We sell barbecue tools through hardware and discount stores, and customers want something that does a skewer's work without piercing the food. We need a long, narrow grilling basket with a lid and a handle, sold in sets of four.

1. Volume is 200,000 baskets a year. It is a cheap product, and cost comes before looks.
2. It holds one row of food 240 mm long, in pieces 25 mm high and 25 to 35 mm long and wide, up to 250 g in all. No piece may fall out, either way up.
3. Heat must reach the food from every side.
4. Four baskets must lie side by side on a grate 250 mm wide. Shut, each is at most 550 mm long, and at most 50 mm high to go under a warming rack.
5. An empty basket weighs at most 300 g.
6. It stands by itself on a table, empty or full, with the handle free.
7. The cook lifts and turns it with one hand. A full load must not leave a lasting bend. Expect people to shake it.
8. The grip suits a hand 100 mm wide and keeps it at least 60 mm behind the food space. It must not shift under a push or pull of 30 N.
9. The lid opens at least 160 degrees and stays open on a table without being held. It stays shut when the basket is turned and shaken.
10. The catch works with a glove or tongs and needs no more than 20 N. Nothing may come loose and get lost.
11. Surfaces that touch food must be fit for food contact at 250 °C. The basket is washed by hand and hangs from a 10 mm hook.
12. The maker is a wire-goods factory with a small wood shop. It works with stock wire sizes and stock cutters, and there is no money for press tools or moulds.

---

**What the cook does to it**

1. I size for 300 g of food, or 3 N, which leaves something over the 250 g asked. The worst case is the full basket held level by the grip. The food's weight then acts far ahead of the hand, and a shake multiplies it. Turned over, the lid carries the food and the catch must hold it.

**A cage around one row of food**

2. The body is a deep wire trough with a flat lid. Two equal halves would each be only about 12.5 mm deep for 25 mm food, so the pieces could roll off while the cook fills the lower half. A folded sheet trough is light enough: 240 × 85 × 0.8 mm is 16 cm³, or 128 g before holes. But it needs punching tools, and it shades the food.

3. Three U-shaped ribs stand on the grate, 84 mm apart. Two long U-shaped runners lie on them, and their upturned ends bar both ends of the trough. Six straight rails complete the floor and walls. The runners leave 264 mm of flat floor. The lower wall rails are 39 mm apart inside, and the lid rails are 30 mm above the floor wires. The walls lean out by 7°, so the trough widens to 44 mm at the rim and food tips out easily.

4. The widest gap between neighbouring lengthwise wires is 15.5 mm, between the runners. The opening behind the ends of the lid rails is larger, about 18 mm across. Both hold back a 25 mm piece.

5. All these wires are 2.5 mm S355 steel. If all 3 N falls on one runner midway between ribs, the stress is 3 × 84 / 4 / 1.53 mm³ = 41 MPa.

**A handle that is part of the rim**

6. The rim and handle are one loop of 3 mm S355 wire. It narrows at the rear of the trough into two legs and closes in a round hanging end. A separate handle would put a weld where the bending is high.

7. The legs are most stressed just ahead of the grip. Food gives 3 N × 213 mm, and the steel ahead of the grip gives about 2 N × 204 mm. Over the two legs' 5.3 mm³ this is 198 MPa, against a yield of 355 MPa. With 2.5 mm legs it would be over 320 MPa, which leaves almost nothing for a shake. Even 3 mm leaves too little, as the check below shows.

**A lid that turns right over**

8. The lid frame is a closed loop like the rim, so it has no free ends to curl into hinge eyes. Three loose rings hold its nose wire to the base's nose wire instead. They are 8.1 mm inside, around two 3 mm wires, which leaves 2.1 mm of slack. The lid swings 184° until its tongue rests on the table.

9. The rings lie between the two lid rails, which keep them near the middle of the nose. Each is butt welded shut, because an open ring can spread under load.

**A catch that food can't push open**

10. The lid narrows to a tongue above the handle legs, and an oblong loop slides over both. A snap hook would release in the direction in which food pushes the lid. The loop moves across that push, and needs 28 mm of travel to come free.

11. The tongue is its own spring. It is bent 3° further up than it sits, and I estimate that it presses on the loop with 16 N. Bending at its root is then 16 × 53 / 5.3 = 160 MPa. By leverage this also lifts the lid's nose with 16 × 53 / 255 = 3.3 N, which takes up the slack in the rings.

12. Behind the locked loop the tongue rises another 0.5 mm to a crest, which the loop must climb to come off. Beyond the crest the round tip bends down by 10° to lead the loop on.

13. The loop is captive between the runner ends and the grip. Parked against the grip, it clears the tongue by 19 mm.

**A grip without fasteners**

14. The grip is a beech block, 112 × 26 × 12 mm, with a groove along each side. A drilled grip would need free wire ends, and the handle has none. The groove roots hold the legs' axes 25 mm apart. As bent, the legs are 23 mm apart at the neck and 24.4 mm at the hanging end, so they clamp the wood. Clamping alone would let the grip slide forward under an estimated 5 to 11 N, so heat-proof silicone glue in the grooves has to hold it lengthwise.

**What each process asks**

- Frames, ribs, runners and lid rails come off wire benders. The frames' corners have 5 mm centre-line radii and the others 4 mm, so few tools are needed. The loop is bent round a former, and the rings are coiled.
- Rails and lid bars are straightened, cut and chamfered.
- Trough and lid are joined by resistance welds, one at each crossing: 34 in the trough and 10 in the lid. The wires sink 0.25 mm into each other.
- The frames, rings and loop are butt welded shut. The base frame's joint is hidden in a grip groove.
- The steel gets a black baked coat after welding. The loop has 0.2 mm a side over the widest part of the legs, and the grooves are 3.1 mm wide, to leave room for it.
- The grip is moulded as one section in strip, cross-cut and tumbled. It is oiled only when the glue has set, because glue holds badly on oiled wood.
- Only wire, timber, coating, glue and oil are bought.

**Closing the cage in the right order**

1. Set the ribs in the jig, then the rails, the base frame and the runners, and weld them.
2. Weld the lid rails and bars to the lid frame.
3. Lay the lid on the base, then close and weld the rings.
4. Pass the loop over the hanging end.
5. Coat and bake the whole with the lid open.
6. Push the loop forward, run glue into the grip's grooves, roll the grip in between the legs ahead of its place, and drive it back. Wipe off what squeezes out, and oil the grip when the rest has set. Wood goes on last because it can't go through the oven.

**Check against the brief**

1. Volume: not shown. The maker must work out whether its welders can make 200,000 × (44 + 6) = 10 million welds a year. Cost: not costed, which must be done before release.
2. Food space: met, with 264 mm of flat floor, 39 mm of width and 30 mm of height. Pieces held in: met, with openings up to about 18 mm.
3. Heat from every side: met by the open grid, whose lengthwise wires cover only 4 × 2.5 = 10 mm of the 39.5 mm floor.
4. Size: met. It is 494 mm long over the rings and 43.1 mm high over the loop. Four take 4 × 54.7 = 219 mm over the rib tips.
5. Mass: to be weighed. It is 245 g as drawn, but about 290 g with the thicker base frame that point 7 asks for, which leaves only 10 g for the coat, the glue and any heavy wood.
6. Standing: met. The empty basket's centre of mass is about 193 mm from the nose, or 207 mm without the weight of an opened lid, and the last rib is at 227 mm. The 45 g that point 7 adds to the base frame lie about 236 mm from the nose, and move the centre of mass to about 200 mm, or 213 mm with the lid open. Food moves it towards the middle rib.
7. One hand: met for weight, at about 0.5 kg full. Not shown for heat: the legs stand 14 − 13 = 1 mm proud of the wood, so the hand touches steel that comes from the fire. Their temperature must be measured, and the grip widened to cover them if they get too hot. No lasting bend: missed. The legs carry the still load at 198 MPa, but a shake above 1.8 g bends them, and 25 mm either way three times a second already gives 1 + (2π × 3)² × 0.025 / 9.81 = 1.9 g. The grip's clamping alone puts an estimated 385 MPa in the crown of the hanging end, so it takes a slight set once, at fitting. Before release the base frame needs 4 mm wire, which with its own added weight brings the still load down to about (3 × 213 + 2.3 × 204) / 12.6 = 88 MPa, and then a shake test. Neither the 198 nor the 88 MPa counts the sideways bending where the grip springs the legs apart, which must be added before the wire is settled. The 4 mm wire adds about 45 g, and the rings, loop and grip must be fitted to it anew, with less spring in the clamping and a trial that it can still be rolled in between legs (4 / 3)⁴ = 3.2 times as stiff. The model below still has the 3 mm base frame, with the rings, loop and grip fitted to that.
8. Grip length and distance: met, 112 mm and 74 mm. Staying put under 30 N: to be tested. Friction alone would stop only an estimated 5 to 11 N forward on a slick coat, and a 30 N pull would draw the grip back by an estimated 7 mm, where it tightens. The glue avoids a pin and its hole. Counting only 3 mm of each wire's girth, it spreads 30 N over 2 × 112 × 3 = 672 mm², or about 0.04 MPa, where silicone glues commonly hold 1 MPa. Its bond to the coat must still be tried after heat and washing, because a push that breaks it can slide the hand towards the fire. The grip can't slide off the legs.
9. Lid opening: met; it lies on the table at 184°. Staying shut when shaken: to be tested.
10. Catch force, and use with a glove or tongs: to be tested. I estimate 3 to 15 N, but a narrow loop with high friction reaches 20 N, so the tongue's 3° of spring may have to be cut. No loose pieces: met, as the welded loop and rings can't leave the frames.
11. Food contact at 250 °C and washing: to be tested on the coat, which will also wear where the loop slides. Hook: met while the glue holds, with 17.5 mm free behind the grip. If the glue lets go and a pull draws the grip back, about 10.5 mm is left, too close to 10 mm to count on, so the refit for 4 mm wire must leave more.
12. Tooling: met for stock wire, and with no press tools or moulds. Stock cutters: to be tested, as the 3.1 mm round-bottomed grooves may need a reground knife.

Two more weaknesses stay open. The rails' free ends start to bend at a knock of about 355 × 1.53 / 43 = 13 N, and the outer ribs must move outwards to shorten them. If the rings bunch together, the lid's nose can shift about 10 mm sideways. The gap this opens is an estimated 9 mm, still too small for the food; more rings would lessen it.

design.py (build123d, millimetres) builds the pieces and their assembly, and ends with product, the parts list, where each made piece names the folder of its shop programs. Its other words: bodies: what moves as one, the first standing still; joins: how the copies of a body hold; joints: a tree, each at 0 in the pose drawn; after: joints that move first; holds_by: the pair that keeps a setting, or hand, or load; stops: copies that meet at the end of a range; order: each copy with the way it comes from, and how far; show: about six seconds of the product at work; slack: loose by nature, but captive; bends: pressed aside as the other moves; in_place: wound, tied or threaded where it sits; carries: the load of its use; yearly: how many are made in a year; spec: the ratings, loads, sizes and flows of such a product; aside: pushed off its place meanwhile.

FILE: design.py
"""Kebab grilling basket: a welded wire trough, a ring-hinged lid, a sliding lock and a wooden grip."""
from math import asin, atan2, cos, degrees, radians, sin, sqrt, tan

from build123d import *


# Wire
STEEL = "structural steel S355"
FRAME_D, WIRE_D, LOOP_D, RING_D = 3, 2.5, 1.8, 1.2
FRAME_R, BEND_R = 5, 4  # centre-line radii: the frames' corners, and the ribs, runners and lid rails
DEBURR = 0.3
SET_DOWN = 0.25  # crossed wires sink a tenth of their diameter into each other in the weld
ON_FRAME = (FRAME_D + WIRE_D) / 2 - SET_DOWN  # axis to axis at a crossing
ON_WIRE = WIRE_D - SET_DOWN

# Frames, on their centre lines; x = 0 is the axis of the nose wire
LENGTH = 490
RIM_Y, RIM_Z = 23.5, 33
SHOULDER_X, NECK_X = 263, 276
NECK_Y, LEG_Y = 11.5, 12.5  # the legs are drawn as bent, straight from the neck to the hanging end; the grip springs them apart
PINCH = 0.3  # a side, at the hanging end
END_R = LEG_Y - PINCH
LID_Z = RIM_Z + FRAME_D

# Trough
MIDDLE_X = 143
SPLAY = 7  # walls and ends lean out
TIP = 1  # ribs and runners end so far past the frame's axis
RIB_PITCH = 84
RIB_Z = WIRE_D / 2
FLOOR_Z = RIB_Z + ON_WIRE
RAIL_LENGTH = 256
FLOOR_RAIL_Y = 18.5
WALL_RAIL_Z = (10, 20)
RUNNER_END_X = 281

# Lid
BAR_X, BAR_LENGTH = (39, 239), 51
LID_RAIL_Y = RIM_Y / 3
CRANK_X = 35  # from here the lid rails rise on to the nose wire
OVERHANG = 1.5

# Tongue
SET_X, CREST_X, TONGUE_X = 255, 319, 334  # it rises from an upward set to a crest, which the loop must climb to come off
LEAD_IN = 10  # degrees: beyond the crest the round end is bent down to lead the loop on
TONGUE_FREE = 3  # degrees: the set is bent so much further than it sits, and presses on the loop with about 16 N

# Hinge: the rings are butt welded shut, and lie loose round both nose wires between the runners' tips
RING_OUTSIDE, RING_SPACING = 10.5, 5.5
RING_GAP = 0.2  # closed by the weld
RING_LEAD = 0.2  # left from coiling; the rings are drawn flat
RING_R = (RING_OUTSIDE - RING_D) / 2
RING_PLAY = RING_R - (RING_D + FRAME_D) / 2  # of a nose wire, from the ring's centre
RING_SPAN = 2 * RING_PLAY  # between the nose wires, with the rings taut

# Lock: the sprung tongue lifts the loop until the legs bear in its round ends
LOOP_X, LOOP_HEIGHT = 308, 13
LOCK_Y = 11.7  # the legs in the loop, sprung apart by the grip
LOOP_PLAY = 0.2  # a side, where the legs are widest

# Grip
GRIP_X, GRIP_LENGTH, GRIP_WIDTH, GRIP_THICK, GRIP_R = 356, 112, 26, 12, 4
GROOVE_WIDTH = 3.1  # for the coated wire

# Where the ends of the closed forms are butt welded
BASE_JOINT = (GRIP_X + GRIP_LENGTH / 2, LEG_Y, 0)  # in the far groove of the grip
LID_JOINT = (MIDDLE_X, RIM_Y, 0)
LOOP_JOINT = (0, 0, -LOOP_HEIGHT / 2)

# Worked out
SLOPE = tan(radians(SPLAY))
RIB_Y = RIM_Y + ON_FRAME / cos(radians(SPLAY))  # a rib's leg, at the height of the rim
RUNNER_START_X = ON_FRAME / cos(radians(SPLAY))
RUNNER_X = (RUNNER_START_X + RUNNER_END_X) / 2
RUNNER_Y = NECK_Y - ON_FRAME
RAILS = [(FLOOR_RAIL_Y, FLOOR_Z)] + [(RIB_Y - (RIM_Z - z) * SLOPE - ON_WIRE / cos(radians(SPLAY)), z) for z in WALL_RAIL_Z]
END_X = LENGTH - FRAME_D - END_R
TAPER = atan2(END_R - NECK_Y, END_X - NECK_X)  # of a leg
ROOT_Y = LEG_Y - FRAME_D / 2
LOOP_Y = LEG_Y + (FRAME_D + LOOP_D) / 2 + LOOP_PLAY
LOOP_FRONT = RUNNER_END_X + (WIRE_D + LOOP_D) / 2 - LOOP_X
LOOP_BACK = GRIP_X - LOOP_D / 2 - LOOP_X


def in_loop(y):
    """How far above or below the loop's middle a frame wire at y meets its round end."""
    return sqrt(((LOOP_HEIGHT - LOOP_D - FRAME_D) / 2) ** 2 - (y - LOOP_Y + LOOP_HEIGHT / 2) ** 2)


LOOP_Z = RIM_Z + in_loop(LOCK_Y)
LID_TILT = degrees(asin((RING_SPAN - FRAME_D) / SET_X))  # locked, the lid rocks on its set until the rings are taut
TONGUE_SET = LID_TILT + degrees(atan2(LOOP_Z + in_loop(NECK_Y) - LID_Z, LOOP_X - SET_X))
CREST_RISE = (CREST_X - SET_X) * tan(radians(TONGUE_SET))
RING_ROOM = LID_RAIL_Y - (WIRE_D + RING_D) / 2 - RING_LEAD - RING_SPACING  # from an outer ring to its lid rail
OPEN = 180 + SPLAY - degrees(asin(SET_DOWN / RING_SPAN))  # the lid's nose wire meets the runners


def frame_path(*far):
    """The far side through the given corners, the nose, the near side, and a round end that joins them."""
    with BuildLine() as path:
        sides = FilletPolyline(*far, *[(x, -y, z) for x, y, z in reversed(far)], radius=FRAME_R)
        TangentArc(sides @ 1, sides @ 0, tangent=sides % 1)
    return path.wire()


def base_path():
    end = (END_X - END_R * sin(TAPER), END_R * cos(TAPER), 0)
    return frame_path(end, (NECK_X, NECK_Y, 0), (SHOULDER_X, RIM_Y, 0), (0, RIM_Y, 0))


def lid_path():
    end_x = TONGUE_X - NECK_Y
    end = (end_x, NECK_Y, CREST_RISE - (end_x - CREST_X) * tan(radians(LEAD_IN - TONGUE_SET)))
    tongue = [(CREST_X, NECK_Y), (NECK_X, NECK_Y), (SHOULDER_X, RIM_Y), (SET_X, RIM_Y)]
    return frame_path(end, *[(x, y, (x - SET_X) * tan(radians(TONGUE_SET))) for x, y in tongue], (0, RIM_Y, 0))


def u_path(plane, half_span, depth):
    """A splayed U, half_span wide each way where it crosses the frame."""
    foot, top = half_span - depth * SLOPE, half_span + TIP * SLOPE
    with BuildLine(plane) as path:
        FilletPolyline((-top, depth + TIP), (-foot, 0), (foot, 0), (top, depth + TIP), radius=BEND_R)
    return path.wire()


def rib_path():
    return u_path(Plane.YZ, RIB_Y, RIM_Z - RIB_Z)


def runner_path():
    return u_path(Plane.XZ, RUNNER_END_X - RUNNER_X, RIM_Z - FLOOR_Z)


def lid_rail_path():
    rise = ON_WIRE / CRANK_X
    with BuildLine(Plane.XZ) as path:
        FilletPolyline((-OVERHANG, (CRANK_X + OVERHANG) * rise), (CRANK_X, 0), (MIDDLE_X + RAIL_LENGTH / 2, 0), radius=BEND_R)
    return path.wire()


def loop_path():
    with BuildSketch(Plane.YZ) as oblong:
        SlotOverall(2 * LOOP_Y, LOOP_HEIGHT)
    return oblong.sketch.wire()


def ring_path():
    gap = degrees(RING_GAP / RING_R)
    with BuildLine(Plane.XZ) as path:
        CenterArc((0, 0), RING_R, 90 + gap / 2, 360 - gap)
    return path.wire()


def bent(path, d, deburr=False):
    """Wire of diameter d along a centre line."""
    with BuildPart() as wire:
        with BuildSketch(Plane(path @ 0, z_dir=path % 0)):
            Circle(d / 2)
        sweep(path=path)
        if deburr:
            chamfer(wire.faces().filter_by(GeomType.PLANE).edges(), DEBURR)
    return wire.part


def straight(plane, length):
    """A cut length of wire, deburred at both ends."""
    with BuildPart() as wire:
        with BuildSketch(plane):
            Circle(WIRE_D / 2)
        extrude(amount=length / 2, both=True)
        chamfer(wire.faces().filter_by(GeomType.PLANE).edges(), DEBURR)
    return wire.part


def make_base_frame():
    return bent(base_path(), FRAME_D)


def make_lid_frame():
    return bent(lid_path(), FRAME_D)


def make_rib():
    return bent(rib_path(), WIRE_D, deburr=True)


def make_runner():
    return bent(runner_path(), WIRE_D, deburr=True)


def make_rail():
    return straight(Plane.YZ, RAIL_LENGTH)


def make_lid_bar():
    return straight(Plane.XZ, BAR_LENGTH)


def make_lid_rail():
    return bent(lid_rail_path(), WIRE_D, deburr=True)


def make_locking_loop():
    return bent(loop_path(), LOOP_D)


def make_hinge_ring():
    return bent(ring_path(), RING_D)


def make_grip():
    with BuildPart() as grip:
        with BuildSketch(Plane.YZ):
            RectangleRounded(GRIP_WIDTH, GRIP_THICK, GRIP_R)
            with Locations((-GRIP_WIDTH / 2, 0), (GRIP_WIDTH / 2, 0)):
                SlotOverall(GRIP_WIDTH - 2 * ROOT_Y, GROOVE_WIDTH, mode=Mode.SUBTRACT)
        extrude(amount=GRIP_LENGTH)
    return grip.part


if __name__ == "__main__":
    rib, runner, rail, bar, lid_rail, ring = make_rib(), make_runner(), make_rail(), make_lid_bar(), make_lid_rail(), make_hinge_ring()
    on_lid = Pos(SET_X, 0, LID_Z) * Rot(0, LID_TILT, 0) * Pos(-SET_X, 0, 0)
    assembly = Compound(children=[
        Pos(0, 0, RIM_Z) * make_base_frame(),  # Base frame-1
        *[Pos(MIDDLE_X + i * RIB_PITCH, 0, RIB_Z) * rib for i in (-1, 0, 1)],  # Rib
        *[Pos(RUNNER_X, s * RUNNER_Y, FLOOR_Z) * runner for s in (-1, 1)],  # Runner
        *[Pos(MIDDLE_X, s * y, z) * rail for y, z in RAILS for s in (-1, 1)],  # Rail
        on_lid * make_lid_frame(),  # Lid frame-1
        *[on_lid * Pos(x, 0, ON_FRAME) * bar for x in BAR_X],  # Lid bar
        *[on_lid * Pos(0, s * LID_RAIL_Y, ON_FRAME - ON_WIRE) * lid_rail for s in (-1, 1)],  # Lid rail
        *[Pos(0, i * RING_SPACING, RIM_Z + RING_PLAY) * ring for i in (-1, 0, 1)],  # Hinge ring
        Pos(LOOP_X, 0, LOOP_Z) * make_locking_loop(),  # Locking loop-1
        Pos(GRIP_X, 0, RIM_Z) * make_grip(),  # Grip-1
    ])


def copies(name, count):
    return [f"{name}-{i + 1}" for i in range(count)]


def welds(these, those):
    """Cross-wire resistance welds, one at each crossing."""
    return [[a, b, "weld"] for a in these for b in those]


def steel(folder, **more):
    return {"folder": folder, "material": STEEL, "finish": "black paint", **more}


base, ribs, runners, rails = ["Base frame-1"], copies("Rib", 3), copies("Runner", 2), copies("Rail", 6)
lid, bars, lid_rails, rings = ["Lid frame-1"], copies("Lid bar", 2), copies("Lid rail", 2), copies("Hinge ring", 3)
UP = [0, 0, 1]

product = {
    "name": "Kebab grilling basket",
    "yearly": 200000,
    "pieces": {
        "Base frame": steel("base_frame", flexible=True),  # only its long handle legs spring; the rim is stiff
        "Rib": steel("rib"),
        "Runner": steel("runner"),
        "Rail": steel("rail"),
        "Lid frame": steel("lid_frame", flexible=True),  # its long sides and tongue are the lock's spring
        "Lid bar": steel("lid_bar"),
        "Lid rail": steel("lid_rail"),
        "Hinge ring": steel("hinge_ring"),
        "Locking loop": steel("locking_loop"),
        "Grip": {"folder": "grip", "material": "beech", "finish": "beech"},
    },
    "bodies": {"basket": base + ribs + runners + rails + ["Grip-1"], "lid": lid + bars + lid_rails, "loop": ["Locking loop-1"],
               "near ring": [rings[0]], "middle ring": [rings[1]], "far ring": [rings[2]]},
    "joins": [
        # Each frame, each ring and the locking loop is also butt welded to itself before coating, which no pair can say
        *welds(ribs, base + runners + rails), *welds(runners, base),
        *welds(bars, lid + lid_rails), *welds(lid_rails, lid),
        ["Grip-1", "Base frame-1", "clamp"],  # the sprung legs lie 2 deep in its grooves, and the hanging end pinches its rear; silicone glue in the grooves stops it sliding
    ],
    "joints": [
        # The tongue's spring holds the loop; off the tongue it drops and hangs slack on the legs. A straight slide here
        {"name": "lock", "type": "slide", "on": "basket", "moves": "loop", "at": [LOOP_X, 0, LOOP_Z], "axis": [1, 0, 0],
         "range": [LOOP_FRONT, LOOP_BACK], "holds_by": ["Locking loop-1", "Lid frame-1"], "slack": True},
        # The rings carry the lid round the base's nose wire; unlocked, they are slack on it
        {"name": "lid", "type": "hinge", "on": "basket", "moves": "middle ring", "at": [0, 0, RIM_Z], "axis": [0, -1, 0],
         "range": [0, OPEN], "after": {"lock": LOOP_BACK}, "holds_by": "hand", "slack": True},
        # The lid also turns in the rings, so that off the table it hangs down from the nose
        {"name": "lid in rings", "type": "hinge", "on": "middle ring", "moves": "lid", "at": [0, 0, RIM_Z + RING_SPAN], "axis": [0, -1, 0],
         "after": {"lock": LOOP_BACK}, "holds_by": "hand", "slack": True},
        # The outer rings swing with the middle one, and slide between it and the lid rails
        *[{"name": ring, "type": "slide", "on": "middle ring", "moves": ring, "at": [0, s * RING_SPACING, RIM_Z], "axis": [0, s, 0],
           "range": [RING_D + RING_LEAD - RING_SPACING, RING_ROOM], "slack": True} for ring, s in (("near ring", -1), ("far ring", 1))],
    ],
    "bends": [["Lid frame-1", "Locking loop-1"]],
    "stops": [
        {"joint": "lock", "at": LOOP_FRONT, "between": ["Locking loop-1", "Runner-1"]},
        {"joint": "lock", "at": LOOP_BACK, "between": ["Locking loop-1", "Grip-1"]},
        {"joint": "lid", "at": 0, "between": ["Lid frame-1", "Base frame-1"]},
        {"joint": "lid", "at": OPEN, "between": ["Lid frame-1", "Runner-1"]},
    ],
    "order": [
        {"put": ribs},
        {"put": rails[:2], "from": UP, "travel": 40},
        {"put": rails[2::2], "path": [[0, 5, 0], [0, 0, 30]]},
        {"put": rails[3::2], "path": [[0, -5, 0], [0, 0, 30]]},
        {"put": base, "from": UP, "travel": 10},
        {"put": runners, "from": UP, "travel": 40},
        {"group": "lid", "steps": [{"put": lid}, {"put": lid_rails, "from": UP, "travel": 10}, {"put": bars, "from": UP, "travel": 10}]},
        {"put": ["@lid"], "from": UP, "travel": 20},
        {"put": rings, "in_place": "opened"},
        {"put": ["Locking loop-1"], "from": [1, 0, 0], "travel": 190},
        # The steel is now coated and baked as one, with the lid open
        # With the lid still open the grip is rolled in, near leg first, where the legs give most, then driven back; a straight move here
        {"put": ["Grip-1"], "path": [[-49, 0, 0], [0, 0, -15]], "aside": {"Locking loop-1": [LOOP_FRONT, 0, 0]}},
    ],
    "show": [
        {"move": {"lock": LOOP_BACK}, "seconds": 1},
        {"move": {"lid": 150}, "seconds": 2},
        {"move": {"lid": 0}, "seconds": 2},
        {"move": {"lock": 0}, "seconds": 1},
    ],
    "carries": [{"on": runners, "newtons": 3}],  # 300 g of food
    "spec": {"size": [LENGTH, 55, 43], "grams": 245},
}
